A plywood mill clips veneer into sheets faster than people can pile them. Stacking by hand splits thin sheets and leaves ragged piles that jam the next machine. The mill needs an automatic vacuum stacker. It takes each sheet as it leaves the clipper, long side across the flow, lays it on a square pile and presents the full pile to a forklift.

It works two shifts in a dusty hall at 5 to 40 °C, inside the line's fence, bolted to a flat floor without a pit. One person minds it.

| Need | Target or limit |
|---|---|
| Sheets, as clipped | 1,220 mm along the flow; 2,440 across, range 2,200 to 2,600; 0.8 to 4 mm thick; up to 12 kg |
| Arrival height | 1,035 mm |
| Line speed | 90 m/min |
| Output | at least 40 sheets/min |
| Suction on the sheet | adjustable, up to 1.5 kPa |
| Pile | 3,000 kg, at least 900 mm high |
| Evenness | leading edge and one end within 10 mm |
| Pile support at its lowest | at most 600 mm above the floor |
| Fork entry | from the downstream end, at least 75 mm high |
| Return for a new pile | within 45 s |
| Space | 11.5 m long, 3.8 m wide, 3.2 m high |
| Mass | at most 5.5 t; no lift on site over 2 t |
| Supplies | 380 V three-phase, 24.2 kW of motors; air at 0.6 MPa |
| Standard | EN 1570-1 for lifting the pile |

We expect to build 60 a year. It is a middle-priced machine: cost matters, but so do stoppages.

The maker is an ordinary builder of woodworking machinery. It can machine, weld, cut and form metal, work timber and paint, and it buys castings, mouldings, forgings, extrusions and standard drives from trade suppliers.

The designer's answer:

**What the sheets demand**

At 90 m/min a sheet moves at 1.5 m/s. Let go at the pile's edge, it would slide 1.5²/(2 × 0.4 × 9.81) = 0.29 m, not 1.22 m. It must therefore be carried over the whole pile, stopped, and only then released. The heaviest sheet weighs 118 N. One of 0.8 mm weighs about 24 N, or 8 Pa over its area. The lift's worst case is 3 t with the support at its lowest.

**1. Four narrow suction boxes**

One full-width box would leave no room for anything to reach the sheet from above. I use four boxes at 660 mm pitch, each with a 50 mm belt along either side. The 320 mm gaps between their floors take the release bars and front stops.

Once it is wholly under the head, a sheet covers the area of at least five slots in each of six rows. Counting the slots alone, at 1.5 kPa they hold 30 × 0.0043 m² × 1,500 = 194 N, against 118 N. At 0.4 kPa they hold 52 N, enough for thin veneer. Each box has two 2.2 kW fans directly on top, so no ducts cross the head, and a hand damper sets each fan.

**2. Peel the sheet off**

Cutting the suction would mean falling from 400 Pa to under 8 Pa before a thin sheet dropped. Three air-driven bars on swing links push it off instead. They rest 15 mm above the belt plane, drop 109 mm and swing 124 mm forward, towards the front stops.

If the suction spreads through the whole channels above one sheet, 1.5 kPa pulls with 6 × 0.105 × 1.22 m × 1,500 = 1,150 N, or 385 N a bar. A 50 mm cylinder gives 1,180 N, which leaves 600 N at the bar as it starts. Its 80 mm stroke at 400 mm/s takes 0.4 s out and back. At 40 sheets/min the next sheet needs 0.65 s to reach the bars.

**3. Square the pile**

Three stop plates reach about 70 mm below the pile's top and lift away when boards are changed. Two air pushers even the right end. Each rides on a handwheel screw whose 2 mm lead locks itself.

**4. A shallow incline**

At 12° the incline would be half as long, but the tail of a stiff sheet would hang 1.22 × tan 12° = 259 mm below the head as its nose arrives. At 6° it is 128 mm. The belts run 6.46 m between shafts and end about 10 mm below the head belts. The boxes overlap them, so a sheet is taken up while still supported.

**5. A scissor lift**

Upright cylinders with over 900 mm of stroke cannot stand under a support at 600 mm without a pit. A single scissor with 1,960 mm arms rises 1,047 mm between 7° and 41°.

- **Cylinders:** at the bottom the table rises 5.0 mm per mm of stroke. With about 620 kg for the table and half the arms' weight, each cylinder needs 3,620 × 9.81 × 5.0 / 2 = 89 kN. On a 100 mm bore that is 11.3 MPa; relief is at 14 MPa.
- **Arms:** S355 plate, 25 mm thick and 240 mm deep at the middle. The upper roller's 9.2 kN on 0.97 m gives 40 MPa at the bored section. The cylinder's thrust adds 89,000 / (25 × 140) = 25 MPa.
- **Centre pins:** 60 mm 42CrMo4. 88 kN on a 52 mm lever gives about 215 MPa. The greased bronze bushes see about 40 MPa. The cylinders' 35 mm pins, of the same steel, see more: 44 kN on a 27 mm lever is about 280 MPa.
- **Safety:** 30 mm between passing arms, a trip frame under the table's rim, hose-burst valves, and two bolts that block the rollers for service.

**6. Drives**

| Motion | Needs | Has |
|---|---|---|
| Head belts | 6 × 0.105 × (2.4 + 1.22 m) × 1.5 kPa × 0.4 friction × 0.1 m = 137 N m, as the belts also rub on the sheet held at the stops | 140 N m |
| Infeed belts | 46 kg × 9.81 × (0.4 friction + 0.1 climb) × 0.06 m = 14 N m | 85 N m |
| Lift | 89 kN a cylinder | 110 kN at relief |

The head belts' 2% to spare rests on an assumed friction and leaves out chain and bearing losses, so their drive isn't yet shown to be strong enough. The torque must be measured at 1.5 kPa before release. If it exceeds 140 N m, the head needs a larger gearmotor and inverter, and the infeed a smaller motor to stay within 24.2 kW.

The infeed motor is oversized so that both belt drives share one inverter type. The head shaft runs in four pillow blocks on the boxes' ends. Its gearmotor stands on a pedestal ahead of the front beam and drives it by a 12B chain, clear of the sheets. The infeed shaft is in two lengths joined by a jaw coupling, each in two bearings.

**7. A frame that comes apart**

Four 120 × 200 × 8 posts are split at 1,525 mm. Each welded side frame is then only 875 mm high and is lifted onto standing legs. Two 100 × 200 × 8 cross beams carry the head, estimated at 1.6 t. The conveyor splits into two frames.

**8. Making it, at 60 a year**

- Tube, channel and bar are sawn; plate is laser-cut. Folding and rolling replace press tools, which this volume would not repay.
- The sixteen 200 mm pulleys are sand-cast iron: 960 a year justify a pattern. They have 1 mm draft, and their crowns and bores are turned.
- Lift pivots are bored or reamed in line after welding, because welding moves them.
- Shafts are C45 with all keyways on one side, milled in one set-up.
- Fans' motors, gearmotors, cylinders, power pack, bearings, belts, chain and controls are bought.

**9. Cables and hoses**

Trunk cables follow the left conveyor rail to two boxes under the rear beam. Most fan and valve leads run back between the boxes. The two oil hoses hang in slack loops that last for the full stroke. The table's switch lead follows the scissor arms through grommets. Any stop button cuts the valves' supply: the lowering valve shuts and the air vents.

**10. Assembly**

1. Stand the legs; add side frames and cross beams.
2. Hang the boxes and release gear.
3. Fit the head shaft, motor and chain; splice the belts.
4. Mount fans, hoods, covers and pushers.
5. Slide in the finished lift and anchor it; hang the guard.
6. Join the conveyor; fit its drive, belts and cabinet.
7. Pipe, wire, fill, and test every stop.

For service, belts are spliced in place, the guards lift off open hooks, and the centre pivots have grease nipples.

**11. Check against the brief**

| Target | Verdict |
|---|---|
| Sheet range | Partly missed: the side guides centre only 2,350 to 2,600 mm. Shorter sheets are centred by whoever feeds them, and the pushers just reach a 2,200 mm sheet. The guides must be reshaped to close to 2,200 mm, clear of the side rails and over the outer belts, with no gap that veneer can slip into. Their arms and slots must be lengthened to suit, and thin veneer tried against the steeper guides |
| Arrival height 1,035 mm | Met: the belts' tops are at 1,035 mm over the feed-end pulleys |
| 90 m/min | Met within 3% if the head drive proves strong enough: 143 rpm on 200 mm pulleys, 233 rpm on 120 mm ones |
| 40 sheets/min | Met on timing; to be tested with thin veneer |
| 1.5 kPa, adjustable | To be tested |
| 3,000 kg, 900 mm | Met: 11.3 MPa under a 14 MPa relief; 1,047 mm of travel |
| Evenness 10 mm | To be tested |
| Lowest support 600 mm | Met: 525 mm at the pile board |
| Fork entry 75 mm | Met: 85 mm |
| Return 45 s | Met: 275 mm at 8 mm/s = 34 s |
| Space | Met: 10.4 × 3.36 × 2.79 m |
| Mass 5.5 t | Met: about 4.7 t, before oil and cables |
| Lifts under 2 t | Met: the lift unit, the heaviest, is estimated at 1.2 t |
| Supplies | Met: eleven 2.2 kW motors make 24.2 kW; about 52 A; the air cylinders' forces are reckoned at 0.6 MPa |
| EN 1570-1 | Not shown: strength and stability under off-centre loads must be worked out before release, then the first machine assessed |
| Middle price | Not costed: parts and hours must be priced before release |
| Two shifts, dust, 5 to 40 °C | Open: 40 sheets/min for 16 h is 38,400 strokes of each release bar a day. The life of their cylinders and pivots must be worked out, and the cabinet's temperature in a 40 °C hall with dusty filters |
| Flat floor, no pit | Met: the lift's base and all feet stand on the floor |
| One minder | Missed until the long guard is split and the side guides are reshaped |

**Trade-offs, and what must change**

- The guard stands 1.2 m ahead of the pile, so a truck needs forks of about 2.4 m to reach the pile's far edge. That puts the pile's middle 1.2 + 0.61 = 1.81 m from their heels, where 3 t can tip a truck rated for it at 0.5 m. Only a truck and forks rated at 1.81 m for the pile and its board of about 45 kg, 3.05 t in all, may take it, and a plate on the guard must say so.
- A pile of the full 1,047 mm leaves only 28 mm under the guard's lower rail on its way out. One of 900 mm leaves 175 mm. A truck can lift the taller one into the rail, so a limit switch must end every pile just past 900 mm, and the table must then sink to its lowest before the truck comes.
- Only the right end is pushed even.
- The long guard section takes two people to lift. The one minder may try it alone, so it must be split into lengths that one person can lift down.
- Sawn ends have no deburring step. Their burrs cut hands, so every end must be deburred before welding.

The model that follows still lacks the truck plate, pile switch, split guard, reshaped side guides with longer arms, and deburring. Each of them holds up its release.

design.py (build123d, millimetres) builds the pieces and their assembly, and ends with product, the parts list, where each made piece names the folder of its shop programs. Its other words: bodies: what moves as one, the first standing still; joins: how the copies of a body hold; joints: a tree, each at 0 in the pose drawn; stops: copies that meet at the end of a range; loops: pins that close a linkage; couples: gears, screws, belts and cables; followers: pushed along until they touch; cables: drawn only; order: each copy with the way it comes from, and how far; show: about six seconds of the product at work; stands: false if it is held, hung or bolted down; mounted: what a wall, door or bench holds; carries: the load of its use; yearly: how many are made in a year; spec: the ratings, loads, sizes and flows of such a product; drives: what moves each axis; tools: tool points with their payload. Part 1 of 6:

FILE: design.py
"""Four-post vacuum veneer stacker for 4 x 8 ft sheets: belt incline, suction head, knock-down bars, end pushers and scissor table.

x runs across the machine, y upstream along the sheets' path, z up; the origin lies on the floor between the front posts.
"""

from math import asin, atan2, cos, degrees, hypot, pi, radians, sin, tan

from build123d import *


# Tubes and channels are (width, height, wall); plates are (length, width, thickness).
TUBE_CORNER = 1.5  # outside corner radius, in walls
VENT = 6  # vent hole of a tube that is welded shut
EDGE_BREAK = 0.3  # ground off the cut edges that a hand meets, before painting
CLEARANCE = {4: 4.5, 5: 5.5, 6: 6.6, 8: 9, 10: 11, 12: 13.5, 16: 17.5, 20: 22}
PITCH = {4: 0.7, 5: 0.8, 6: 1, 8: 1.25, 10: 1.5, 12: 1.75, 16: 2, 20: 2.5}

# Frame
POST = (120, 200, 8)  # the left rear post is like the right one
POST_X, POST_PITCH, POST_HEIGHT = 1450, 2650, 2400
POST_FACE = POST_X - POST[0] / 2
POST_CAP = 5
FOOT = (240, 300, 16)
LEVELLERS = [(90, 0), (-90, 0), (0, 126), (0, -126)]
LEVELLER_LENGTH = 40
FOOT_ANCHORS = (180, 240)
GUSSET, GUSSET_Y = (55, 200, 10), 80
SPLIT_Z = 1525
FLANGE, FLANGE_BOLTS, FLANGE_BORE = (204, 226, 12), (166, 140), 60
LEG_LENGTH = SPLIT_Z - FLANGE[2] - FOOT[2]
POST_Z = SPLIT_Z + FLANGE[2]
SIDE_BEAM, SIDE_BEAM_Z = (120, 180, 8), 1950
SIDE_BEAM_BOTTOM, SIDE_BEAM_TOP = SIDE_BEAM_Z - SIDE_BEAM[1] / 2, SIDE_BEAM_Z + SIDE_BEAM[1] / 2
CROSS_BEAM, CROSS_BEAM_Z = (100, 200, 8), 2260
BEAM_PAD, BEAM_END = (180, 230, 15), (180, 230, 12)
BEAM_BOLTS = [(x, y) for x in (-70, 70) for y in (-75, 0, 75)]
CROSS_BEAM_LENGTH = 2 * (POST_FACE - BEAM_PAD[2] - BEAM_END[2])
HANGER_RAIL = (2690, 70, 15)
HANGER_Z = CROSS_BEAM_Z - CROSS_BEAM[1] / 2 - HANGER_RAIL[2]

# Suction boxes and head belts
BOX_PITCH = 660
BOX_X = [k * BOX_PITCH for k in (-1.5, -0.5, 0.5, 1.5)]
BELT_Z = 1720  # the plane that the sheets hang against
BELT_WIDTH, BELT_THICK, BELT_X = 50, 3, 145
WEAR_STRIP = 8  # steel, which keeps its length as the box warms
BOX_WIDTH, BOX_WALL, BOX_END = 220, 3, 16
BOX_FRONT, BOX_REAR = -95, 3070  # the boxes reach over the infeed's head pulleys, and suck a sheet up while it still lies on its belts
BOX_LENGTH, BOX_MIDDLE = BOX_REAR - BOX_FRONT, (BOX_REAR + BOX_FRONT) / 2
BOX_FLOOR = (340, BOX_LENGTH, 4)
BOX_Z = BELT_Z + BELT_THICK + WEAR_STRIP
BOX_HANGER, BOX_HANGER_BOLT = (430, 70, 12), 190
BOX_TOP = HANGER_Z - BOX_HANGER[2]
WALL_HEIGHT = BOX_TOP - BOX_WALL - BOX_Z - BOX_FLOOR[2]
SLOT, SLOT_X, SLOT_PITCH, SLOT_COUNT, SLOT_MIDDLE = (150, 30), 80, 225, 11, 1845  # suction gaps
STRIP_SCREWS = [k * 775 for k in range(-2, 3)]
STRIP_SLOT = 10  # the middle screw places a wear strip; the others stand in slots, with 2.5 of room each way
SKID, LEAD_IN = (30, WEAR_STRIP), 60  # along each box's middle: 0.8 veneer bows 6 at the fans' full suction, and stays off the slots; its end is bevelled
PULLEY_D, PULLEY_WIDTH, PULLEY_RIM, PULLEY_WEB, PULLEY_HUB, CROWN = 200, 56, 12, 14, 86, 1
PULLEY_DRAFT, PULLEY_FILLET, PULLEY_LAND, PULLEY_SET_SCREW = 1, 5, 20, 18
SHAFT_Z = BELT_Z + BELT_THICK + PULLEY_D / 2
SHAFT_D, SHAFT_LENGTH, SHAFT_PLAY = 50, 2390, 0.04
SHAFT_KEY, KEY_DEPTH, KEYWAY_TOP = (45, 14, 9), 5.5, 28.8  # DIN 6885 key for a 50 shaft
UCP210 = dict(bore=50, height=57, length=206, bolts=159, width=60, foot=21, bolt=16, slot=(25, 20), ring=63, barrel=57, screw=10)
UCP208 = dict(bore=40, height=49, length=184, bolts=137, width=54, foot=18, bolt=12, slot=(21, 17), ring=53, barrel=49, screw=8)
INSERT_SET_SCREW = 26  # from the middle of a pillow block
BEARING_BLOCK = (60, 40, 210)
SHAFT_Y = BOX_FRONT - BOX_END - BEARING_BLOCK[1] - UCP210["height"]
TAIL_Y, TAIL_AXLE, TAIL_FLATS, TAIL_STUD_X, TAIL_STUD = BOX_REAR + 115, 40, 32, 70, 180  # 34 of take-up is left
BEARING_6205, BEARING_GAP = (25, 52, 15), 20  # sealed on both sides
TAIL_SHOULDER = BELT_X - BEARING_GAP / 2 - BEARING_6205[2]
TAIL_CLIP = BELT_X + BEARING_GAP / 2 + BEARING_6205[2] + 0.1
COVER_X, COVER_BOTTOM, COVER_STEP, COVER_LIP, COVER_THICK = 205, 1735, 2095, 34, 3
COVER_LENGTH = 2945
COVER_MIDDLE = BOX_FRONT + COVER_LENGTH / 2
COVER_SCREWS, COVER_SCREW_Z = [k * 900 for k in (-1.5, -0.5, 0.5, 1.5)], 2117

# Head drive: ISO 606 12B-1 chain
CHAIN_PITCH, TEETH, CHAIN_RUN, ROLLER_D = 19.05, 24, 42, 12.07
SPROCKET_R = CHAIN_PITCH / 2 / sin(pi / TEETH)
CHAIN_X, SPROCKET_HUB = 270, 40
MOTOR_Z = SHAFT_Z + CHAIN_RUN * CHAIN_PITCH
GEARBOX_X, GEARBOX_HEIGHT, GEARBOX_BOLTS, GEARBOX_FOOT, GEARBOX_SHAFT = 105, 120, (110, 220), 18, 35
SHIM = (40, 40, 2)  # under each gearmotor bolt, changed to tension the chain or to line up the shaft
PEDESTAL, PEDESTAL_X = (210, 300, 12), 90
PEDESTAL_Z = MOTOR_Z - GEARBOX_HEIGHT - SHIM[2] - PEDESTAL[2]
CHEEK_X, CHEEK_THICK, CHEEK_FOOT, CHEEK_TOE = (75, 125), 10, 2280, 30
PEDESTAL_WEB = 6
KEY_X = [x + side * BELT_X for x in BOX_X for side in (-1, 1)]
SPROCKET_KEY_X = CHAIN_X - 15

# Fans
FAN_Y = (890, 2020)  # two fans on each box
RISER, RISER_TOP = (200, 200, 4), 2328
RISER_FLANGE, RISER_BOLTS, INLET_BORE = (270, 270, 10), (230, 230), 186
FAN_Z = RISER_TOP + RISER_FLANGE[2]
SCROLL_THICK, SCROLL_HEIGHT, SCROLL_R, SCROLL_SHIFT, SCROLL_MARGIN = 2, 194, 264, 26, 10
SCROLL_FLOOR, SCROLL_ROOF, SCROLL_MOUTH = 3, 6, 372
OUTLET_Y, OUTLET_WIDTH = -285, 194
OUTLET_SIDE = SCROLL_R + SCROLL_SHIFT
OUTLET_X = OUTLET_SIDE - OUTLET_WIDTH / 2
OUTLET_FLANGE, OUTLET_BOLTS = (256, 222, 8), (230, 140)
COLLAR_D, COLLAR_WALL, COLLAR_HEIGHT = 194, 3, 105
MOTOR_PLATE_D, MOTOR_PLATE, MOTOR_PLATE_BOLTS = 430, 8, 400
FAN_MOTOR_SPIGOT, FAN_MOTOR_BOLTS, FAN_SHAFT = 80, 100, 19  # IEC 80 B14 face
FAN_MOTOR_Z = SCROLL_FLOOR + SCROLL_HEIGHT + SCROLL_ROOF + MOTOR_PLATE
IMPELLER_D, IMPELLER_EYE, IMPELLER_THICK, IMPELLER_DROP = 360, 200, 3, 28
BLADE, BLADES, BLADE_R, BLADE_ANGLE = (88, 80, 3), 6, 140, 40
HUB_D, HUB_LENGTH, HUB_DROP, HUB_KEY, HUB_KEYWAY_TOP = 50, 42, 5, 6, 12.3
HOOD_THICK, HOOD_RUN, HOOD_R, HOOD_THROAT_RUN, HOOD_THROAT_R, HOOD_HEIGHT = 2, 204, 268, 124, 74, 274
VANE, VANE_PIVOT, VANE_REACH, VANE_SCREWS = (262, 188, 2), (345, 228), 145, 120
VANE_ANGLE, VANE_OPEN = 20, 90
SPINDLE_D, SPINDLE_FLAT, SPINDLE_PLAY = 12, 4.5, 0.5  # the flat's distance from the axis
QUADRANT_R, QUADRANT_THICK, QUADRANT_SLOT_R, QUADRANT_LEVER = 54, 3, 42, (110, 20)  # on the hood's far side
DIAL_D, DIAL_MARK, END_WASHER = 56, (14, 4), (32, 4)

# Guard
GUARD_HALF, GUARD_SEAM, GUARD_GAP, GUARD_THICK, GUARD_BEND = 1420, -730, 12, 1.5, 4
GUARD_BACK, GUARD_SHOULDER, GUARD_FRONT = -305, -465, -583
GUARD_Z, GUARD_HEIGHT, GUARD_FACET, GUARD_LIP = 1950, 630, 204, 32
GUARD_TOP, GUARD_BOTTOM = GUARD_Z + GUARD_HEIGHT / 2, GUARD_Z - GUARD_HEIGHT / 2
GUARD_SPANS = {"Short guard": (-GUARD_HALF, GUARD_SEAM - GUARD_GAP / 2), "Long guard": (GUARD_SEAM + GUARD_GAP / 2, GUARD_HALF)}
GUARD_HANGERS = {"Short guard": (-1395, -765), "Long guard": (-695, -60, 0, 630, 690, 1390)}
GUARD_SCREWS, GUARD_SCREW_Z = {"Short guard": (-1300, -850), "Long guard": (-600, 350, 1300)}, 1615
RAIL_D, RAIL_LENGTH, RAIL_Y, RAIL_Z = 34, 2970, -400, 2310
HANGER_THICK, HANGER_EYE = 10, 58
HOOK_LIFT = 11  # the hangers are hooks, open to the rear
STRAP, STRAP_X = (70, 60, 3), (-30, 660)
ARM_X, ARM_D, ARM_PLATE, ARM_BOLTS, LOW_ARM_Z = 1432, 32, (72, 102, 10), (44, 76), 1640
ARM_Y = -POST[1] / 2 - ARM_PLATE[2]
LOW_RAIL, LOW_RAIL_Z = (40, 40, 5), 1620

# Apron
APRON_WIDTH, APRON_THICK, APRON_LIP, APRON_CHEEK, APRON_RIB = 2640, 3, 40, 6, 45
APRON_Y, APRON_TOP, APRON_KNEE, APRON_TOE = 2350, 1590, 1330, (2770, 1000)
APRON_BOLT_Z, APRON_SPACER = (1130, 1375), (30, 9)

# Knock-down gear
SPINE_X = [k * BOX_PITCH for k in (-1, 0, 1)]
SPINE, SPINE_OVERHANG = (60, 80, 4), 45
SPINE_HANGER, SPINE_HANGER_BOLT = (140, 70, 12), 52
SPINE_Z = BOX_TOP - SPINE[1] / 2
LINK_LENGTH, LINK_WIDTH, LINK_THICK, LINK_ANGLE, LINK_PIN = 350, 48, 15, 35, 180
LINK_Y, LUG_DROP, LUG_THICK = (680, 1380), 49, 15
LINK_Z = BOX_TOP - SPINE[1] - LUG_DROP
SHOULDER, LINK_BUSH = (16, 16), 22  # ISO 7379 shoulder screw
KNOCK_EYE, EYE_SHOULDER = 21, (16, 25)  # ISO 8139 rod eye and MP6 rear eye for a 50 bore, each beside a washer on its shoulder screw
BAR, BAR_LENGTH, BAR_Y, BAR_LUG = (40, 40, 2), 1120, 760, 28
KNOCK_LENGTH, KNOCK_STROKE = 315, 80  # ISO 15552, 50 bore
STOP_Y, STOP_Z, STOP_PLATE, STOP_STROKE = 612, 1630, (300, 250, 6), 125
STOP_ARM, STOP_FOOT, STOP_FOOT_Z, STOP_FOOT_SCREWS = (SPINE[0], 260, 15), (116, 52, 10), 1750, (96, 30)
STOP_CHEEK, STOP_CHEEK_TOE, STOP_CHEEK_HAUNCH, STOP_CHEEK_LAP = (120, 290, 5), 30, (60, 130), (8, 40)  # two brace each stop arm against the sheets' blows, lapped on its edges and on the spine's walls
STOP_BODY, STOP_YOKE, STOP_NECK, STOP_BODY_SCREWS = (112, 48, 175), (110, 44, 12), 10, (34, 100)  # guided air cylinder, 32 bore
STOP_GUIDE, STOP_GUIDE_X, STOP_PORTS, STOP_VALVE_Y = 20, 39, (25, 150), 330
VALVE, VALVE_Y, VALVE_SCREWS, VALVE_THICK, VALVE_GLAND, VALVE_TERMINAL = (76, 36), 1560, 36, 22, 84, 62
PHOTOCELL, PHOTOCELL_Y, SENSOR_SCREWS, PHOTOCELL_THICK = (42, 32), 2400, 25, 16

# End pushers
PUSHER_Y, PUSHER_Z, PUSHER_STROKE = (740, 1860), 1590, 40
PUSHER_BEAM, PUSHER_BEAM_X, PUSHER_BEAM_Y = (100, 100, 8), 1400, (365, 2410)
SLIDE_PLATE, SLIDE_PLATE_BOLTS = (76, 160, 6), (44, 132)
SLIDE_RAIL, SLIDE_X, SLIDE_END = (100, 60, 5), (1335, 1670), 12  # it begins 35 clear of the widest sheet
SLIDE_TOP = SIDE_BEAM_BOTTOM - PUSHER_BEAM[1] - SLIDE_PLATE[2]
SLIDE_Z = SLIDE_TOP - (SLIDE_RAIL[1] + SLIDE_RAIL[2]) / 2
SLIDE_SCREW_RISE = 16
GUIDE_D, GUIDE_ROD, GUIDE_Y, GUIDE_BUSH, NUT_D, LEAD = 12, 11.96, 28, (18, 50), 26, 2  # the fine lead locks itself
CARRIAGE_X, CARRIAGE_THICK = 1482, 20
PUSHER_BODY, PUSHER_SIDE, PUSHER_NECK, PUSHER_BOLTS = 145, 54, 45, (38, 38)  # ISO 15552, 40 bore
PAD_D, PAD_LENGTH, PAD_PITCH, PAD_THICK, PAD_HUB = 160, 32, 1.25, 10, 44
PAD_RIB, PAD_RIBS = (52, 18, 5), 6
THROTTLE_Z, THROTTLE_AXIS, THROTTLE_PORT = 1648, 37, 21
PUSHER_VALVE_Y = 1300
SENSOR_BAR, SENSOR_BAR_AT, SENSOR_BAR_BOTTOM, PILE_SENSOR_Z = (30, 30, 4), (1482, 1185), 1530, 1575

# Scissor lift
LIFT_Y, PIVOT_X, PIVOT_Z = 1230, -1060, 49
SCISSOR, SCISSOR_ANGLE, LOW_ANGLE = 980, 41, 7  # half an arm, and its angle raised and lowered
SCISSOR_WIDTH, SCISSOR_WAIST, SCISSOR_END, SCISSOR_THICK = 240, 60, 45, 25
OUTER_Y, SCISSOR_GAP, ROLLER_GAP = 440, 30, 5  # EN 1570-1 finger gap between the arms
INNER_Y = OUTER_Y - SCISSOR_GAP - SCISSOR_THICK
SPAN, RISE = SCISSOR * cos(radians(SCISSOR_ANGLE)), SCISSOR * sin(radians(SCISSOR_ANGLE))
TOP_Z = PIVOT_Z + 2 * RISE
PIN_D, PIN_PLAY, PIN_HEAD, PIN_GROOVE, PIN_TIP = 35, 0.1, (70, 8), (33, 1.6), 9  # half the play goes as the bush is pressed in; groove for a DIN 471 circlip
KEEPER, KEEPER_R, CENTRE_KEEPER_R = 8, 27, 39  # a screw through each pin's head keeps it from turning and sliding
CENTRE_D, CENTRE_HEAD, CENTRE_GROOVE = 60, (94, 8), (57, 2.15)  # the centre pins carry a cylinder's whole force
INNER_BOSS, OUTER_BOSS, BOSS_PLAY = (100, 140), (96, 45), 0.4  # bored after welding, both sides in line
BOSS_WEB, BOSS_WEB_Y = (76, 20), 302  # ties the inner boss's free end to the torque tube
CENTRE_BUSH, CENTRE_FLANGE = (70, 50), 88  # two in each inner boss, greased between them; 39 MPa under a full pile
BUSH_D, BUSH_FLANGE = 40, (58, 4.5)
END_PLAY, CLIP_PLAY = 2, 2  # on each side in every fork, and under each circlip, for the scatter of weldments
ROLLER, ROLLER_PLAY = 82, 1
LIFT_LUG, LUG_R, RAM_EYE, RAM_Y = 20, 40, 60, 305
RAM_FOOT, RAM_HEAD, HUMP_R, HUMP_HOLE = 790, (225, 100), 45, 25
TORQUE_TUBE, TORQUE_TUBE_AT = (114, 10), (120, 20)
FOOT_TUBE, FOOT_TUBE_AT = (120, 80, 10), 890
TRACK, TRACK_Y = (100, 50, 8), 518  # to the back of its web
BASE_HALF, BASE_ANCHOR_Y = 1120, 400
BASE_FLAT, BASE_FLAT_X = (80, 10), (-670, -350)
FLAG_D, FLAG_Y, FLAG_TOP = 18, -535, 340
SLING_HOLE, SLING_HOLE_X = 45, 800  # through the base rails' webs
TABLE, TABLE_RIM = (2400, 1220, 8), (100, 8)
TABLE_BEAM, TABLE_RIB_X, TABLE_TRACK_X = (60, 80, 5), (PIVOT_X, -700, -300, 300, 700, -PIVOT_X), (-960, 1100)
BEAM_Z = TOP_Z + ROLLER / 2 + TRACK[2]
DECK_Z = BEAM_Z + TABLE_BEAM[1]
RIM_Z = DECK_Z - TABLE_RIM[0]
TRIP_BAR, TRIP_LIFT, TRIP_X, TRIP_TAB, TRIP_HANGER, TRIP_REACH = (20, 40, 2), 20, 900, (40, 20), 12, 42
TRIP_GUIDE = 13.5  # loose enough for one corner to lift alone
EYE, EYE_REACH, EYE_HOLE, EYE_S, TABLE_EYE_Y = (24, 6), 70, 10, (-170, -830), 280  # the switch lead is tied to these
SWITCH, SWITCH_GAP = 40, 4  # the table's limit switches: the lower one sees the left flag, the upper one a roller
FLAG_X = TABLE[0] / 2 - TABLE_RIM[1] - SWITCH - SWITCH_GAP - FLAG_D / 2  # the switch's face passes beside the flag, so that a loaded table can settle onto its cylinders' ends
TRIP_SWITCH, TRIP_SWITCH_Y, TRIP_SWITCH_SCREWS = (80, 30, 30), 390, (-50, -25)  # one near each corner of the trip frame
TRIP_LEVER, TRIP_ROLLER, STRIKER, STRIKER_DROP = (50, 12, 4), (18, 8), (40, 50, 5), 3
TABLE_BOX, TABLE_BOX_Y, TABLE_BOX_SCREWS = (120, 40, 36), 150, 90
CHOCK_D, CHOCK_TRAVEL, CHOCK_HEAD, CHOCK_GAP = 25, 36, (40, 7), 10  # service bolts, pushed across the table's tracks to block the rollers of the raised table
CHOCK_BOSS, CHOCK_SCREW, CHOCK_SLOT = (45, 32), 21, (8, 3)  # the thumb screw clamps the bolt, and keeps it captive in its slot
BOARD, BEARER, BEARER_X, BEARER_SCREWS = (2400, 1220, 15), (80, 85, 1170), (-830, -400, 400, 830), (-480, 0, 480)
BOARD_SINK, BEARER_PILOT = 10, 3
NOTCH_X, NOTCH_CLEAR, NOTCH_R = 1080, 20, 10  # the board's right corners are cut away, so that it passes the pads at every setting
TANK, TANK_AT, TANK_PLATE, TANK_EAR = (410, 460, 260), (-505, -50), 6, 30
PUMP_Z, PUMP_BOLTS = 132, 215  # IEC 100 B5 flange
PUMP_GLAND = (-TANK[0] / 2 - 130, -132, PUMP_Z)
MANIFOLD_AT, MANIFOLD_BOLTS, FILLER_AT = (5, -120), 90, (110, 130)
RELIEF_AT, GAUGE_AT, GAUGE_BOLTS, GAUGE_THICK = (135, 175), (-120, 130), 100, 12  # along and up the tank's front

# Infeed conveyor; s runs down the slope from the first legs, h square to it from the top of the side rails
SLOPE, SLOPE_Z = 6, 1737
CONVEYOR_X, CONVEYOR_LEG_Y = 1360, (3620, 6030, 7200, 9690)  # a sheet of 2600 passes 30 clear of the legs
CONVEYOR_TUBE, CONVEYOR_FOOT, CONVEYOR_ANCHOR = (60, 60, 4), (110, 110, 8), 42
CONVEYOR_TIE_Z = (760, 380)
CONVEYOR_INSIDE = 2 * CONVEYOR_X - CONVEYOR_TUBE[0]
SIDE_RAIL, SIDE_RAIL_S = (60, 80, 4), (-740, 3608, 6150)
SPLICE, SPLICE_BOLT = (60, 116, 12), (0, 40)  # bolted above the rail, clear of the sheets
BEARING_PAD = (200, 48, 25)
PAD_HANGER = (15, 45, 20)  # depth at its tip and at its root, and thickness
INFEED_S, INFEED_PULLEY, INFEED_STUD = (-610, 5850), 120, 250  # each pair of belts has its own tail axle, with 110 of take-up left
INFEED_H = -SIDE_RAIL[1] - BEARING_PAD[2] - UCP208["height"]
INFEED_SHAFT, MIDDLE_BEARING_X = (-CONVEYOR_X - 220, CONVEYOR_X + 40), BOX_PITCH / 2  # in two lengths, each in two bearings
COUPLING, COUPLING_GAP, COUPLING_KEY_X = (95, 126), 26, 42
INFEED_KEY, INFEED_KEY_DEPTH, INFEED_KEYWAY_TOP = (50, 12, 8), 5, 23.3  # DIN 6885 key for a 40 shaft
BED_RAIL, BED_CROSS, GUIDE_CROSS = (50, 40, 3), (50, 50, 3), (50, 50, 6)
BED_CLEAR = 62  # the rails end 5 from the head pulleys and close the nip
BED_H = INFEED_H + INFEED_PULLEY / 2 - BED_RAIL[1] / 2
BED_CROSS_H = BED_H - (BED_RAIL[1] + BED_CROSS[1]) / 2
DROP_S, DROP_LENGTH, STUD_PLATE = (-465, 5720), 115, (190, 50, 16)
GUIDE_BLOCK, GUIDE_SLOT, GUIDE_SCREWS = (130, 40, 50), (56, 38), 94
INFEED_DRIVE_X, INFEED_DRIVE_H, INFEED_DRIVE_BOLTS, HOLLOW_SET_SCREW = -CONVEYOR_X - 140, 110, (100, 140), 90
TORQUE_ARM, TORQUE_NOSE, DRIVE_PLATE = (136, 176, 10), (60, 250), (76, 70, 10)  # the gearmotor rides on the shaft, and leans on rubber buffers at the arm's nose
BUFFER, BUFFER_FITTED = (30, 12, 20), 17
TAIL_GUARD, TAIL_GUARD_S, TAIL_GUARD_GAP = (1198, 1.5), 5520, 2  # two trays under the tail pulleys' nips
GUARD_POST, GUARD_POST_X = (25, 45), 480
FUNNEL, FUNNEL_PIVOT_S, FUNNEL_SPAN, FUNNEL_REACH = (130, 6), 5985, (-80, 1800), 43  # side guides that centre each sheet
FUNNEL_ANGLE, FUNNEL_RANGE, FUNNEL_CLAMP = 2.8, (0.4, 4.5), 1500
FUNNEL_PAD, FUNNEL_LUG, FUNNEL_PIN = (40, 40, 15), (50, 8), (10, 10)
SADDLE, SADDLE_WINDOW, SADDLE_S = (36, 150, 5), (22, 136), (400, 1200, 2000, 2800, 3400)  # the trunks are tied in these

# Controls
CABINET, CABINET_THICK, CABINET_WINDOW = (900, 250, 680), 2, (830, 610)
CABINET_PAD, CABINET_STAY_Z = (40, 40, 12), (215, 600)  # it is bolted to pads on the tie and on the leg
CABINET_X = CABINET_PAD[2] + (CABINET[0] - CONVEYOR_INSIDE) / 2
CABINET_BOLTS, GLAND_D, GLAND_X, GLAND_Y = 760, 32, (-370, -210, -140, -70, 0, 70, 140), 100
DIN_RAIL_Z, DIN_RAIL, DIN_SCREWS, CLINCH_HOLE = (135, 315, 525), 800, 770, 6.4
DOOR, DOOR_GAP, GASKET = (864, 660, 3), 4, (860, 640, 12, 5.5)  # the foam is squeezed by a quarter
HINGE, HINGE_Z, HINGE_SCREWS, DOOR_OPEN = (56, 54, 6), (100, 580), (42, 30), 120
DOOR_LEAF, DOOR_LEAF_SCREWS = 78, 64  # from the hinge's axis
LOCK_AT, LOCK_SCREWS, LOCK_REACH, PANEL_HOLE = (-390, 340), 40, 40, 22.5  # IEC 60947-5 mounting hole
HANDLE, HANDLE_SCREWS, HANDLE_HOLE = (72, 72, 12), (56, 56), 48  # the isolator's handle holds the door shut while it is on
COOLING_FAN, COOLING_FAN_SCREWS, FAN_HOLE, INLET_AT, OUTLET_AT = (120, 120, 38), (105, 105), 114, (-20, 240), (-150, 540)
FILTER, LOUVRE, LOUVRES = (150, 150, 20), (92, 7), 9
EARTH_Z, SHELL_EARTH_Y, DOOR_EARTH_X, BEAM_EARTH_Z, EARTH_LUG = 70, -20, 340, 2230, (22, 0, 3.5)
PANEL, PANEL_AT, PANEL_THICK, PANEL_FIXINGS = (200, 380, 70), (85, 1290), 3, (-40, 300)  # on the left front leg, in sight of the table
SCREEN, SCREEN_Z, BUTTON_Z, BUTTON_PITCH, GEAR_DEPTH = (130, 190), 50, -125, 55, 40
JUNCTION, JUNCTION_X, JUNCTION_Y, JUNCTION_BOLTS = (150, 300, 100), 1285, 2545, 90
MOTOR_BOX, MOTOR_BOX_Y = (150, 400, 100), 2495  # the motors' terminals, opposite those of the signals
SIDE_GLAND_Y, MOTOR_GLAND_PITCH, LEAD_GLAND_PITCH, END_GLAND_PITCH, GLAND_LENGTH = 2590, 32, 26, 46, 20
AIR_UNIT_X, AIR_UNIT_Z, AIR_UNIT_BOLTS = 1230, 2320, 70
AIR_UNIT_AXIS, AIR_UNIT_PORTS, AIR_UNIT_DROP = 38, 50, 112
STOP_BOX_Z, STOP_BOX_SCREWS, STOP_BOX_GLAND = 1400, 96, (0, 11, 30)
FRONT_STOP_X, FEED_STOP_Z = -25, 800  # stop buttons behind the right front leg, and on both legs of the feed end

X, Y, Z = Vector(1, 0, 0), Vector(0, 1, 0), Vector(0, 0, 1)
SIDES = (-1, 1)
ABOVE, BELOW = (Align.CENTER, Align.CENTER, Align.MIN), (Align.CENTER, Align.CENTER, Align.MAX)
STANDING = (Align.CENTER, Align.MIN)


# Sketches and features that many pieces share


def on(x, y, z, up=Z, along=None):
    """A place whose own z points along up."""
    return Plane((x, y, z), x_dir=along or (Y if abs(up.X) > 0.99 else X), z_dir=up).location


def corners(size):
    return [(a * size[0] / 2, b * size[1] / 2) for a in SIDES for b in SIDES]


def polar(radius, angle):
    return radius * cos(radians(angle)), radius * sin(radians(angle))


def bolt_circle(diameter):
    return [polar(diameter / 2, 45 + 90 * k) for k in range(4)]


def tube_section(size):
    width, height, wall = size
    with BuildSketch() as section:
        RectangleRounded(width, height, TUBE_CORNER * wall)
        RectangleRounded(width - 2 * wall, height - 2 * wall, (TUBE_CORNER - 1) * wall, mode=Mode.SUBTRACT)
    return section.sketch


def ring_section(outside, inside):
    with BuildSketch() as section:
        Circle(outside / 2)
        Circle(inside / 2, mode=Mode.SUBTRACT)
    return section.sketch


def channel_section(size):
    width, height, wall = size
    with BuildSketch() as section:
        Rectangle(width, height, align=STANDING)
        with Locations((0, wall)):
            Rectangle(width - 2 * wall, height, align=STANDING, mode=Mode.SUBTRACT)
    return section.sketch


def plate_outline(size, *patterns, corner=3):
    """A rectangle with round corners; each pattern is a hole diameter and its places."""
    with BuildSketch() as outline:
        RectangleRounded(size[0], size[1], corner) if corner else Rectangle(size[0], size[1])
        for diameter, spots in patterns:
            with Locations(*spots):
                Circle(diameter / 2, mode=Mode.SUBTRACT)
    return outline.sketch


def lug_outline(reach, radius, hole):
    """A round-nosed lug that stands on y = 0, with its hole at y = reach."""
    with BuildSketch() as outline:
        Rectangle(2 * radius, reach, align=STANDING)
        with Locations((0, reach)):
            Circle(radius)
            Circle(hole / 2, mode=Mode.SUBTRACT)
    return outline.sketch


def pivot_lug_outline(reach, radius):
    """A lug for one of the lift's pins, with the tapped hole for its keeper."""
    with BuildSketch() as outline:
        add(lug_outline(reach, radius, PIN_D))
        with Locations((0, reach - KEEPER_R)):
            Circle(KEEPER / 2, mode=Mode.SUBTRACT)
    return outline.sketch


def turned_section(outside, inside=()):
    """Half the section of a round piece, from (diameter, z) along its outside and its bore."""
    inside = inside or [(0, outside[0][1]), (0, outside[-1][1])]
    with BuildSketch(Plane.XZ) as section:
        Polygon(*[(d / 2, z) for d, z in (*outside, *reversed(inside))], align=None)
    return section.sketch


def barrel(diameter, start, end, chamfer=0.5):
    """A turned diameter between two chamfers; a negative chamfer opens the mouths of a bore."""
    edge, step = diameter - 2 * chamfer, abs(chamfer)
    return [(edge, start), (diameter, start + step), (diameter, end - step), (edge, end)]


def pressed(diameter):
    """The outside of a bush for a reamed seat of this size: over it by twice what the two scatter."""
    return diameter + (0.05 if diameter <= 18 else 0.06 if diameter <= 30 else 0.07)


def holes(diameter, depth, *spots):
    with Locations(*spots):
        Cylinder(diameter / 2, depth, align=BELOW, mode=Mode.SUBTRACT)


def blind_holes(diameter, depth, *spots):
    holes(diameter, depth, *spots)
    with Locations(*[spot * Pos(0, 0, -depth) for spot in spots]):
        Cone(0, diameter / 2, 0.3 * diameter, align=BELOW, mode=Mode.SUBTRACT)


def blind_threads(diameter, depth, *spots):
    """Tapped holes, each with three pitches of core hole under its thread."""
    holes(diameter, depth, *spots)
    blind_holes(diameter - PITCH[diameter], depth + 3 * PITCH[diameter], *spots)


def fold_steps(fold):
    """Walks along the underside of a folded strip: each flat or bend with the point and heading at which it starts.

    A fold is its thickness, its start, its heading and its run: flat lengths, with (angle, inside radius) between them. The metal lies on the left.
    """
    thick, point, heading, run = fold
    point = Vector(point)
    for step in run:
        yield step, point, heading
        if isinstance(step, tuple):
            angle, radius = step
            reach = radius + thick if angle > 0 else -radius
            point += Vector(polar(reach, heading + 90)) - Vector(polar(reach, heading + angle + 90))
            heading += angle
        else:
            point += Vector(polar(step, heading))


def fold_through(thick, radius, *points):
    """The fold whose underside would have its sharp corners at these points."""
    legs = [Vector(b) - Vector(a) for a, b in zip(points, points[1:])]
    headings = [degrees(atan2(leg.Y, leg.X)) for leg in legs]
    angles = [(b - a + 180) % 360 - 180 for a, b in zip(headings, headings[1:])]
    setbacks = [0, *((radius + thick * (angle > 0)) * tan(radians(abs(angle)) / 2) for angle in angles), 0]
    run = [legs[0].length - setbacks[1]]
    for k, angle in enumerate(angles, 1):
        run += [(angle, radius), legs[k].length - setbacks[k] - setbacks[k + 1]]
    return thick, points[0], headings[0], run


def fold_section(fold):
    thick = fold[0]
    with BuildSketch() as section:
        with BuildLine():
            for step, point, heading in fold_steps(fold):
                across = Vector(polar(thick, heading + 90))
                if isinstance(step, tuple):
                    angle, radius = step
                    reach = radius + thick if angle > 0 else -radius
                    centre = point + Vector(polar(reach, heading + 90))
                    for r in (reach, reach - thick):
                        ThreePointArc(*[centre - Vector(polar(r, heading + 90 + angle * k / 2)) for k in range(3)])
                else:
                    end = point + Vector(polar(step, heading))
                    Line(point, end)
                    Line(point + across, end + across)
            Line(end, end + across)
            Line(fold[1], Vector(fold[1]) + Vector(polar(thick, fold[2] + 90)))
        make_face()
    return section.sketch


def break_plate_edges(part, faces=(0, -1)):
    """Breaks the outline of a plate on its lower (0) and its upper (-1) face."""
    chamfer([edge for k in faces for edge in part.faces().sort_by(Axis.Z)[k].outer_wire().edges()], EDGE_BREAK)


def break_fold_edges(part, fold, ends=True):
    """Breaks the two long cut edges of a folded strip, and its ends unless they are welded."""
    long_face = fold[0] * part.bounding_box().size.Z
    cut = part.faces().filter_by(GeomType.PLANE).filter_by(lambda face: abs(face.area - long_face) < 1).edges()
    rims = [edge for edge in part.faces().filter_by(Axis.Z).edges() if ends and edge not in cut]
    chamfer([*cut.filter_by(Axis.Z), *rims], EDGE_BREAK)


# Frame


def make_foot():
    with BuildPart() as foot:
        extrude(plate_outline(FOOT, (16, LEVELLERS), (CLEARANCE[20], corners(FOOT_ANCHORS))), FOOT[2], Z)
    return foot.part


def make_gusset():
    reach, height, thick = GUSSET
    with BuildPart() as gusset:
        with BuildSketch():
            Polygon((0, 0), (reach, 0), (reach, thick), (thick, height), (0, height), align=None)
        extrude(amount=thick)
    return gusset.part


def leg_tube():
    with BuildPart() as leg:
        extrude(tube_section(POST), LEG_LENGTH, Z)
    return leg.part


def make_front_leg():
    with BuildPart() as leg:
        add(leg_tube())
        holes(5, POST[2], *[on(FRONT_STOP_X, POST[1] / 2, STOP_BOX_Z - FOOT[2] + side * STOP_BOX_SCREWS / 2, Y) for side in SIDES])
    return leg.part


def make_left_front_leg():
    with BuildPart() as leg:
        add(leg_tube())
        holes(6, POST[2], *[on(-POST[0] / 2, PANEL_AT[0] + PANEL_FIXINGS[0], PANEL_AT[1] - FOOT[2] + side * PANEL_FIXINGS[1] / 2, -X) for side in SIDES])
    return leg.part


def make_right_rear_leg():
    with BuildPart() as leg:
        add(leg_tube())
        holes(8, POST[2], *[on(-POST[0] / 2, 0, z - FOOT[2], -X) for z in APRON_BOLT_Z])
    return leg.part


def make_left_rear_leg():
    with BuildPart() as leg:
        add(leg_tube())
        holes(8, POST[2], *[on(POST[0] / 2, 0, z - FOOT[2], X) for z in APRON_BOLT_Z])
        holes(5, POST[2], *[on(-POST[0] / 2, 0, STOP_BOX_Z - FOOT[2] + side * STOP_BOX_SCREWS / 2, -X) for side in SIDES])
    return leg.part


def make_post_flange():
    with BuildPart() as flange:
        extrude(plate_outline(FLANGE, (CLEARANCE[12], corners(FLANGE_BOLTS)), (FLANGE_BORE, [(0, 0)])), FLANGE[2], Z)
    return flange.part


def make_rear_post():
    with BuildPart() as post:
        extrude(tube_section(POST), POST_HEIGHT - POST_CAP - POST_Z, Z)
    return post.part


def make_right_front_post(side=1):
    with BuildPart() as post:
        add(make_rear_post())
        holes(8, POST[2], *[on(side * (ARM_X - POST_X) + x, -POST[1] / 2, level + z - POST_Z, -Y) for level in (LOW_ARM_Z, RAIL_Z) for x, z in corners(ARM_BOLTS)])
    return post.part


def make_left_front_post():
    return make_right_front_post(-1)


def make_post_cap():
    with BuildPart() as cap:
        extrude(plate_outline(POST, corner=TUBE_CORNER * POST[2]), POST_CAP, Z)
    return cap.part


def make_side_beam():
    with BuildPart() as beam:
        extrude(tube_section(SIDE_BEAM), POST_PITCH - POST[1], Z)
        holes(VENT, SIDE_BEAM[2], on(0, -SIDE_BEAM[1] / 2, POST[1] / 2, -Y))
    return beam.part


def make_beam_pad():
    with BuildPart() as pad:
        extrude(plate_outline(BEAM_PAD, (12, BEAM_BOLTS)), BEAM_PAD[2], Z)
    return pad.part


def make_beam_end():
    with BuildPart() as end:
        extrude(plate_outline(BEAM_END, (CLEARANCE[12], BEAM_BOLTS), (FLANGE_BORE, [(0, 0)])), BEAM_END[2], Z)
    return end.part


def make_front_beam():
    with BuildPart() as beam:
        extrude(tube_section(CROSS_BEAM), CROSS_BEAM_LENGTH, Z)
    return beam.part


def make_rear_beam():
    with BuildPart() as beam:
        add(make_front_beam())
        holes(6, CROSS_BEAM[2], *[on(-CROSS_BEAM[0] / 2, AIR_UNIT_Z - CROSS_BEAM_Z, CROSS_BEAM_LENGTH / 2 + AIR_UNIT_X + side * AIR_UNIT_BOLTS / 2, -X) for side in SIDES])
        holes(6, CROSS_BEAM[2], on(CROSS_BEAM[0] / 2, BEAM_EARTH_Z - CROSS_BEAM_Z, CROSS_BEAM_LENGTH / 2 - JUNCTION_X, X))
    return beam.part


def make_hanger_rail():
    hangers = [(x + side * reach, 0) for row, reach in ((BOX_X, BOX_HANGER_BOLT), (SPINE_X, SPINE_HANGER_BOLT)) for x in row for side in SIDES]
    with BuildPart() as rail:
        extrude(plate_outline(HANGER_RAIL, (12, hangers), (6, [(end * JUNCTION_X + side * JUNCTION_BOLTS / 2, 0) for end in SIDES for side in SIDES])), HANGER_RAIL[2], Z)
    return rail.part


PEDESTAL_NOSE = (SHAFT_Y - PEDESTAL[1] / 2 + CHEEK_THICK, PEDESTAL_Z - CHEEK_THICK)
PEDESTAL_HEEL = (-CROSS_BEAM[0] / 2 - CHEEK_THICK, CHEEK_FOOT)
PEDESTAL_SLANT = Vector(PEDESTAL_HEEL) - Vector(PEDESTAL_NOSE)


def make_pedestal_top():
    with BuildPart() as top:
        extrude(plate_outline(PEDESTAL, (12, [(x + GEARBOX_X - PEDESTAL_X, y) for x, y in corners(GEARBOX_BOLTS)])), PEDESTAL[2], Z)
    return top.part


def make_pedestal_cheek():
    face, top = -CROSS_BEAM[0] / 2, CROSS_BEAM_Z + CROSS_BEAM[1] / 2
    with BuildPart() as cheek:
        with BuildSketch():
            Polygon(PEDESTAL_NOSE, PEDESTAL_HEEL, (face, CHEEK_FOOT), (face, top), (CHEEK_TOE, top), (CHEEK_TOE, top + CHEEK_THICK), (face - CHEEK_THICK, PEDESTAL_Z), (PEDESTAL_NOSE[0], PEDESTAL_Z), align=None)
        extrude(amount=CHEEK_THICK)
    return cheek.part


def make_pedestal_web():
    with BuildPart() as web:
        extrude(plate_outline((CHEEK_X[1] - CHEEK_X[0] - CHEEK_THICK, round(PEDESTAL_SLANT.length) - 20), corner=0), PEDESTAL_WEB, Z)
    return web.part


def make_shim():
    with BuildPart() as shim:
        with BuildSketch():
            add(plate_outline(SHIM, (CLEARANCE[12], [(0, 0)])))
            Rectangle(CLEARANCE[12], SHIM[1], align=STANDING, mode=Mode.SUBTRACT)
        extrude(amount=SHIM[2])
    return shim.part


# Suction boxes

STRIP_SPOTS = [(side * BELT_X, y) for side in SIDES for y in STRIP_SCREWS]


def make_box_floor(rows=SIDES):
    with BuildPart() as floor:
        with BuildSketch():
            add(plate_outline(BOX_FLOOR, (CLEARANCE[5], [(x, y) for x, y in STRIP_SPOTS if y == 0])))
            with Locations(*[(x, y) for x, y in STRIP_SPOTS if y != 0]):
                SlotOverall(STRIP_SLOT, CLEARANCE[5], rotation=90, mode=Mode.SUBTRACT)
            with Locations(*[(row * SLOT_X, SLOT_MIDDLE - BOX_MIDDLE) for row in rows]), GridLocations(1, SLOT_PITCH, 1, SLOT_COUNT):
                SlotOverall(*SLOT, rotation=90, mode=Mode.SUBTRACT)
        extrude(amount=BOX_FLOOR[2])
    return floor.part


def make_outer_box_floor():
    """It sucks only on the side next to the knock-down bar, which peels the sheet off there and so breaks the vacuum."""
    return make_box_floor(rows=[-1])


def make_skid(section=SKID, length=BOX_LENGTH):
    with BuildPart() as skid:
        Box(*section, length, align=(Align.CENTER, Align.MIN, Align.MIN))
        split(bisect_by=Plane((0, section[1], 0), z_dir=(0, sin(radians(LEAD_IN)), cos(radians(LEAD_IN)))), keep=Keep.TOP)
    return skid.part


def make_box_wall():
    with BuildPart() as wall:
        Box(BOX_LENGTH, WALL_HEIGHT, BOX_WALL, align=(Align.CENTER, Align.MIN, Align.MIN))
    return wall.part


def make_outer_box_wall():
    with BuildPart() as wall:
        add(make_box_wall())
        holes(CLINCH_HOLE, BOX_WALL, *[Pos(COVER_MIDDLE - BOX_MIDDLE + y, COVER_SCREW_Z - BOX_Z - BOX_FLOOR[2], BOX_WALL) for y in COVER_SCREWS])
    return wall.part


def make_box_top():
    with BuildPart() as top:
        extrude(plate_outline((BOX_WIDTH, BOX_LENGTH), (INLET_BORE, [(0, y - BOX_MIDDLE) for y in FAN_Y]), corner=0), BOX_WALL, Z)
        chamfer(top.edges().filter_by(Axis.Y).group_by(Axis.Z)[-1], EDGE_BREAK)
    return top.part


def make_box_front():
    with BuildPart() as plate:
        Box(BOX_WIDTH, BOX_TOP - BOX_Z, BOX_END, align=(Align.CENTER, Align.MIN, Align.MIN))
    return plate.part


def make_bearing_block():
    with BuildPart() as block:
        Box(*BEARING_BLOCK, align=(Align.CENTER, Align.MIN, Align.CENTER))
        holes(UCP210["bolt"], BEARING_BLOCK[1], *[on(0, BEARING_BLOCK[1], side * UCP210["bolts"] / 2, Y) for side in SIDES])
    return block.part


def make_box_rear():
    with BuildPart() as plate:
        add(make_box_front())
        break_plate_edges(plate.part, faces=[0])
        holes(16, BOX_END, *[Pos(side * TAIL_STUD_X, SHAFT_Z - BOX_Z, BOX_END) for side in SIDES])
    return plate.part


def make_box_hanger():
    with BuildPart() as hanger:
        extrude(plate_outline(BOX_HANGER, (CLEARANCE[12], [(side * BOX_HANGER_BOLT, 0) for side in SIDES])), BOX_HANGER[2], Z)
    return hanger.part


def make_riser():
    with BuildPart() as riser:
        extrude(tube_section(RISER), RISER_TOP - BOX_TOP, Z)
    return riser.part


def make_riser_flange():
    with BuildPart() as flange:
        extrude(plate_outline(RISER_FLANGE, (INLET_BORE, [(0, 0)]), (8, corners(RISER_BOLTS))), RISER_FLANGE[2], Z)
    return flange.part


def make_wear_strip():
    with BuildPart() as strip:
        Box(BELT_WIDTH, WEAR_STRIP, BOX_LENGTH, align=(Align.CENTER, Align.MIN, Align.CENTER))
        holes(5, WEAR_STRIP, *[on(0, 0, s, -Y) for s in STRIP_SCREWS])
    return strip.part


COVER_FOLD = fold_through(COVER_THICK, COVER_THICK, (BOX_WIDTH / 2, COVER_STEP + COVER_LIP), (BOX_WIDTH / 2, COVER_STEP), (COVER_X, COVER_STEP), (COVER_X, COVER_BOTTOM))


def make_belt_cover():
    with BuildPart() as cover:
        extrude(fold_section(COVER_FOLD), COVER_LENGTH, Z)
        break_fold_edges(cover.part, COVER_FOLD)
        holes(CLEARANCE[6], COVER_THICK, *[on(BOX_WIDTH / 2 + COVER_THICK, COVER_SCREW_Z, COVER_LENGTH / 2 + s, X) for s in COVER_SCREWS])
    return cover.part


# Head shaft, tail axles and pulleys

PULLEY_OUTSIDE = [(PULLEY_D - CROWN, -PULLEY_WIDTH / 2), (PULLEY_D, -PULLEY_LAND / 2), (PULLEY_D, PULLEY_LAND / 2), (PULLEY_D - CROWN, PULLEY_WIDTH / 2)]
TAIL_PULLEY_EDGES = barrel(PULLEY_D - CROWN, -PULLEY_WIDTH / 2, PULLEY_WIDTH / 2)
TAIL_PULLEY_OUTSIDE = [*TAIL_PULLEY_EDGES[:2], *PULLEY_OUTSIDE[1:3], *TAIL_PULLEY_EDGES[2:]]
HEAD_PULLEY_BORE = barrel(SHAFT_D, -PULLEY_WIDTH / 2, PULLEY_WIDTH / 2, -1)
OUTER_SEAT, INNER_SEAT = BEARING_6205[1] - 0.02, BEARING_6205[0] - 0.02  # N7 for the ring that turns; g6 for the one that stands, which slides on by hand
TAIL_PULLEY_SEAT = [(OUTER_SEAT - 6, BEARING_GAP / 2), (OUTER_SEAT, BEARING_GAP / 2), *barrel(OUTER_SEAT, 0, PULLEY_WIDTH / 2, -1)[2:]]
TAIL_PULLEY_BORE = [*[(d, -z) for d, z in reversed(TAIL_PULLEY_SEAT)], *TAIL_PULLEY_SEAT]


def pulley_recesses(depth):
    """The two drafted hollows between a pulley's hub and rim, out to z = depth."""
    hub, rim, web = PULLEY_HUB / 2, PULLEY_D / 2 - PULLEY_RIM, PULLEY_WEB / 2
    lean = PULLEY_DRAFT * (depth - web) / (PULLEY_WIDTH / 2 - web)
    with BuildSketch(Plane.XZ) as section:
        Polygon((hub, web), (rim, web), (rim + lean, depth), (hub - lean, depth), align=None)
        fillet(section.vertices().group_by(Axis.Y)[0], PULLEY_FILLET)
        mirror(about=Plane.XZ)
    return section.sketch


def make_head_pulley():
    with BuildPart() as pulley:
        revolve(turned_section(PULLEY_OUTSIDE, HEAD_PULLEY_BORE), Axis.Z)
        revolve(pulley_recesses(PULLEY_WIDTH), Axis.Z, mode=Mode.SUBTRACT)
        Box(KEYWAY_TOP, SHAFT_KEY[1], PULLEY_WIDTH, align=(Align.MIN, Align.CENTER, Align.CENTER), mode=Mode.SUBTRACT)
        holes(8, PULLEY_D / 2, on(PULLEY_D / 2, 0, PULLEY_SET_SCREW, X))
        holes(CLEARANCE[8], 2 * PULLEY_RIM, on(PULLEY_D / 2, 0, PULLEY_SET_SCREW, X))
    return pulley.part


def make_tail_pulley():
    with BuildPart() as pulley:
        revolve(turned_section(TAIL_PULLEY_OUTSIDE, TAIL_PULLEY_BORE), Axis.Z)
        revolve(pulley_recesses(PULLEY_WIDTH), Axis.Z, mode=Mode.SUBTRACT)
    return pulley.part

def make_head_shaft():
    with BuildPart() as shaft:
        Cylinder((SHAFT_D - SHAFT_PLAY) / 2, SHAFT_LENGTH, rotation=(0, 90, 0))
        with BuildSketch(Plane.XY.offset(SHAFT_D / 2 - KEY_DEPTH)):
            with Locations(*[(x, 0) for x in (*KEY_X, SPROCKET_KEY_X)]):
                SlotOverall(*SHAFT_KEY[:2])
        extrude(amount=KEY_DEPTH, mode=Mode.SUBTRACT)
    return shaft.part


TAIL_GROOVE = (23.9, 1.3)  # for a DIN 471 circlip
TAIL_END = [(TAIL_AXLE, TAIL_SHOULDER - 9), (TAIL_AXLE - 2, TAIL_SHOULDER - 8), (31, TAIL_SHOULDER - 8), (31, TAIL_SHOULDER), (INNER_SEAT, TAIL_SHOULDER), *barrel(INNER_SEAT, 0, TAIL_CLIP + 6, 1)[2:]]
TAIL_AXLE_OUTSIDE = [*[(d, -z) for d, z in reversed(TAIL_END)], *TAIL_END]
TAIL_FLAT_WIDTH = 36


def make_tail_axle():
    with BuildPart() as axle:
        revolve(turned_section(TAIL_AXLE_OUTSIDE), Axis.Z)
        for side in SIDES:
            extrude(Plane.XY.offset(side * TAIL_CLIP) * ring_section(TAIL_AXLE, TAIL_GROOVE[0]), TAIL_GROOVE[1], side * Z, mode=Mode.SUBTRACT)
            with Locations(*[(0, face * (TAIL_FLATS + TAIL_AXLE) / 2, side * TAIL_STUD_X) for face in SIDES]):
                Box(TAIL_AXLE, TAIL_AXLE, TAIL_FLAT_WIDTH, mode=Mode.SUBTRACT)
            holes(CLEARANCE[16], TAIL_AXLE, on(0, TAIL_AXLE / 2, side * TAIL_STUD_X, Y))
    return axle.part


# Fans

TONGUE_TURN, TONGUE_LENGTH, TONGUE_LEAD, ROLL_GAP = 120, 105, 15, 4
SCROLL_TURNS = [-OUTLET_Y, (180, SCROLL_R), ROLL_GAP, (TONGUE_TURN, SCROLL_R - 2 * SCROLL_SHIFT), TONGUE_LEAD]
SCROLL_FOLD = (SCROLL_THICK, (OUTLET_SIDE + SCROLL_THICK, OUTLET_Y), 90, SCROLL_TURNS)


def scroll_outline():
    big, small = SCROLL_R + SCROLL_THICK + SCROLL_MARGIN, SCROLL_R - 2 * SCROLL_SHIFT + SCROLL_THICK + SCROLL_MARGIN
    with BuildSketch() as outline:
        with BuildLine():
            CenterArc((SCROLL_SHIFT, 0), big, 0, 180)
            last = CenterArc((-SCROLL_SHIFT, 0), small, 180, TONGUE_TURN - 2)
            Polyline(last @ 1, ((last @ 1).X, OUTLET_Y), (SCROLL_SHIFT + big, OUTLET_Y), (SCROLL_SHIFT + big, 0))
        make_face()
    return outline.sketch


def make_scroll_floor():
    with BuildPart() as floor:
        extrude(scroll_outline(), SCROLL_FLOOR, Z)
        break_plate_edges(floor.part)
        holes(INLET_BORE, SCROLL_FLOOR, Pos(0, 0, SCROLL_FLOOR))
        holes(CLEARANCE[8], SCROLL_FLOOR, *[Pos(x, y, SCROLL_FLOOR) for x, y in corners(RISER_BOLTS)])
    return floor.part


def make_scroll_roof():
    with BuildPart() as roof:
        extrude(scroll_outline(), SCROLL_ROOF, Z)
        break_plate_edges(roof.part)
        holes(SCROLL_MOUTH, SCROLL_ROOF, Pos(0, 0, SCROLL_ROOF))
        holes(6, SCROLL_ROOF, *[Pos(x, y, SCROLL_ROOF) for x, y in bolt_circle(MOTOR_PLATE_BOLTS)])
    return roof.part


def make_scroll():
    with BuildPart() as scroll:
        extrude(fold_section(SCROLL_FOLD), SCROLL_HEIGHT, Z)
    return scroll.part


def make_tongue():
    with BuildPart() as tongue:
        Box(TONGUE_LENGTH, SCROLL_HEIGHT, SCROLL_THICK, align=Align.MIN)
    return tongue.part


def make_inlet_collar():
    with BuildPart() as collar:
        extrude(ring_section(COLLAR_D, COLLAR_D - 2 * COLLAR_WALL), COLLAR_HEIGHT, Z)
    return collar.part


def make_outlet_flange(hole=8):
    with BuildPart() as flange:
        with BuildSketch():
            add(plate_outline(OUTLET_FLANGE, (hole, corners(OUTLET_BOLTS))))
            Rectangle(OUTLET_WIDTH, SCROLL_HEIGHT, mode=Mode.SUBTRACT)
        extrude(amount=OUTLET_FLANGE[2])
    return flange.part


def make_hood_flange():
    return make_outlet_flange(CLEARANCE[8])


def make_motor_plate():
    with BuildPart() as plate:
        extrude(ring_section(MOTOR_PLATE_D, FAN_MOTOR_SPIGOT), MOTOR_PLATE, Z)
        break_plate_edges(plate.part)
        holes(CLEARANCE[6], MOTOR_PLATE, *[Pos(x, y, MOTOR_PLATE) for circle in (MOTOR_PLATE_BOLTS, FAN_MOTOR_BOLTS) for x, y in bolt_circle(circle)])
    return plate.part


HUB_OUTSIDE, HUB_BORE = barrel(HUB_D - 0.2, 0, HUB_LENGTH, 1), barrel(FAN_SHAFT, 0, HUB_LENGTH, -0.5)


def make_impeller_hub():
    with BuildPart() as hub:
        revolve(turned_section(HUB_OUTSIDE, HUB_BORE), Axis.Z)
        Box(HUB_KEYWAY_TOP, HUB_KEY, HUB_LENGTH, align=(Align.MIN, Align.CENTER, Align.MIN), mode=Mode.SUBTRACT)
    return hub.part


def make_impeller_disc():
    with BuildPart() as disc:
        extrude(ring_section(IMPELLER_D, HUB_D), IMPELLER_THICK, Z)
    return disc.part


def make_impeller_shroud():
    with BuildPart() as shroud:
        extrude(ring_section(IMPELLER_D, IMPELLER_EYE), IMPELLER_THICK, Z)
    return shroud.part


def make_end_washer():
    with BuildPart() as washer:
        extrude(ring_section(END_WASHER[0], CLEARANCE[6]), END_WASHER[1], Z)
    return washer.part


def make_blade():
    with BuildPart() as blade:
        Box(*BLADE, align=(Align.CENTER, Align.MIN, Align.MIN))
    return blade.part


HOOD_BACK_FOLD = (HOOD_THICK, (0, -HOOD_THICK), 0, [HOOD_RUN, (90, HOOD_R), HOOD_HEIGHT - HOOD_R])
HOOD_THROAT_FOLD = (HOOD_THICK, (0, SCROLL_HEIGHT), 0, [HOOD_THROAT_RUN, (90, HOOD_THROAT_R), HOOD_HEIGHT - SCROLL_HEIGHT - HOOD_THROAT_R - HOOD_THICK])


def make_hood_back():
    with BuildPart() as back:
        extrude(fold_section(HOOD_BACK_FOLD), OUTLET_WIDTH, Z)
        break_fold_edges(back.part, HOOD_BACK_FOLD, ends=False)
    return back.part


def make_hood_throat():
    with BuildPart() as throat:
        extrude(fold_section(HOOD_THROAT_FOLD), OUTLET_WIDTH, Z)
        break_fold_edges(throat.part, HOOD_THROAT_FOLD, ends=False)
    return throat.part


def make_hood_side():
    outer, inner, roof = HOOD_RUN + HOOD_R + HOOD_THICK, HOOD_THROAT_RUN + HOOD_THROAT_R, SCROLL_HEIGHT + HOOD_THICK
    with BuildPart() as side:
        with BuildSketch():
            with BuildLine():
                Polyline((HOOD_THROAT_RUN, roof), (0, roof), (0, -HOOD_THICK), (HOOD_RUN, -HOOD_THICK))
                CenterArc((HOOD_RUN, HOOD_R), HOOD_R + HOOD_THICK, -90, 90)
                Polyline((outer, HOOD_R), (outer, HOOD_HEIGHT), (inner, HOOD_HEIGHT), (inner, roof + HOOD_THROAT_R))
                CenterArc((HOOD_THROAT_RUN, roof + HOOD_THROAT_R), HOOD_THROAT_R, -90, 90)
            make_face()
            with Locations(VANE_PIVOT):
                Circle((SPINDLE_D + SPINDLE_PLAY) / 2, mode=Mode.SUBTRACT)
        extrude(amount=HOOD_THICK)
        break_plate_edges(side.part)
    return side.part


DAMPER_CLAMP = Vector(VANE_PIVOT) + Vector(polar(QUADRANT_SLOT_R, 180 + VANE_OPEN / 2))
SPINDLE_SPAN = (-HOOD_THICK - SPINDLE_PLAY, OUTLET_WIDTH + HOOD_THICK + QUADRANT_THICK + 5)
VANE_SEATS = [OUTLET_WIDTH / 2 + side * VANE_SCREWS / 2 for side in SIDES]


def make_lever_side():
    with BuildPart() as side:
        add(make_hood_side())
        holes(CLINCH_HOLE, HOOD_THICK, Pos(DAMPER_CLAMP + Z * HOOD_THICK))
    return side.part


def make_damper_vane():
    with BuildPart() as vane:
        extrude(plate_outline(VANE, (CLEARANCE[5], [(VANE_REACH - VANE[0] / 2, side * VANE_SCREWS / 2) for side in SIDES])), VANE[2], Z)
    return vane.part


def spindle_section(play=0):
    with BuildSketch() as section:
        Circle((SPINDLE_D + play) / 2)
        with Locations((0, SPINDLE_FLAT + play / 2)):
            Rectangle(SPINDLE_D, SPINDLE_D, align=STANDING, mode=Mode.SUBTRACT)
    return section.sketch


def make_damper_spindle():
    start, end = SPINDLE_SPAN
    with BuildPart() as spindle:
        extrude(Plane.XY.offset(start) * spindle_section(), end - start, Z)
        holes(5, SPINDLE_D, *[on(0, SPINDLE_FLAT, z, Y) for z in VANE_SEATS])
        blind_threads(5, 12, on(0, 0, start, -Z))
    return spindle.part


def make_damper_lever():
    """It points along the vane, and is clamped through its slot."""
    with BuildPart() as lever:
        with BuildSketch() as outline:
            Circle(QUADRANT_R)
            Polygon((QUADRANT_LEVER[1], 0), (-QUADRANT_R, 2 * QUADRANT_R), (-QUADRANT_R, -2 * QUADRANT_R), align=None, mode=Mode.INTERSECT)
            with Locations((-QUADRANT_LEVER[0] / 2, 0)):
                SlotOverall(*QUADRANT_LEVER)
            fillet(outline.vertices().filter_by(lambda corner: corner.X > -QUADRANT_R), 4)
            SlotArc(Edge.make_circle(QUADRANT_SLOT_R, start_angle=180 - VANE_OPEN / 2, end_angle=180 + VANE_OPEN / 2), CLEARANCE[5], mode=Mode.SUBTRACT)
            add(spindle_section(0.3), mode=Mode.SUBTRACT)
        extrude(amount=QUADRANT_THICK)
    return lever.part


def make_damper_dial():
    with BuildPart() as dial:
        with BuildSketch():
            add(ring_section(DIAL_D, CLEARANCE[5]))
            with GridLocations(0.6 * DIAL_D, 1, 2, 1):
                SlotOverall(*DIAL_MARK, mode=Mode.SUBTRACT)  # in line with the vane
        extrude(amount=HOOD_THICK)
    return dial.part
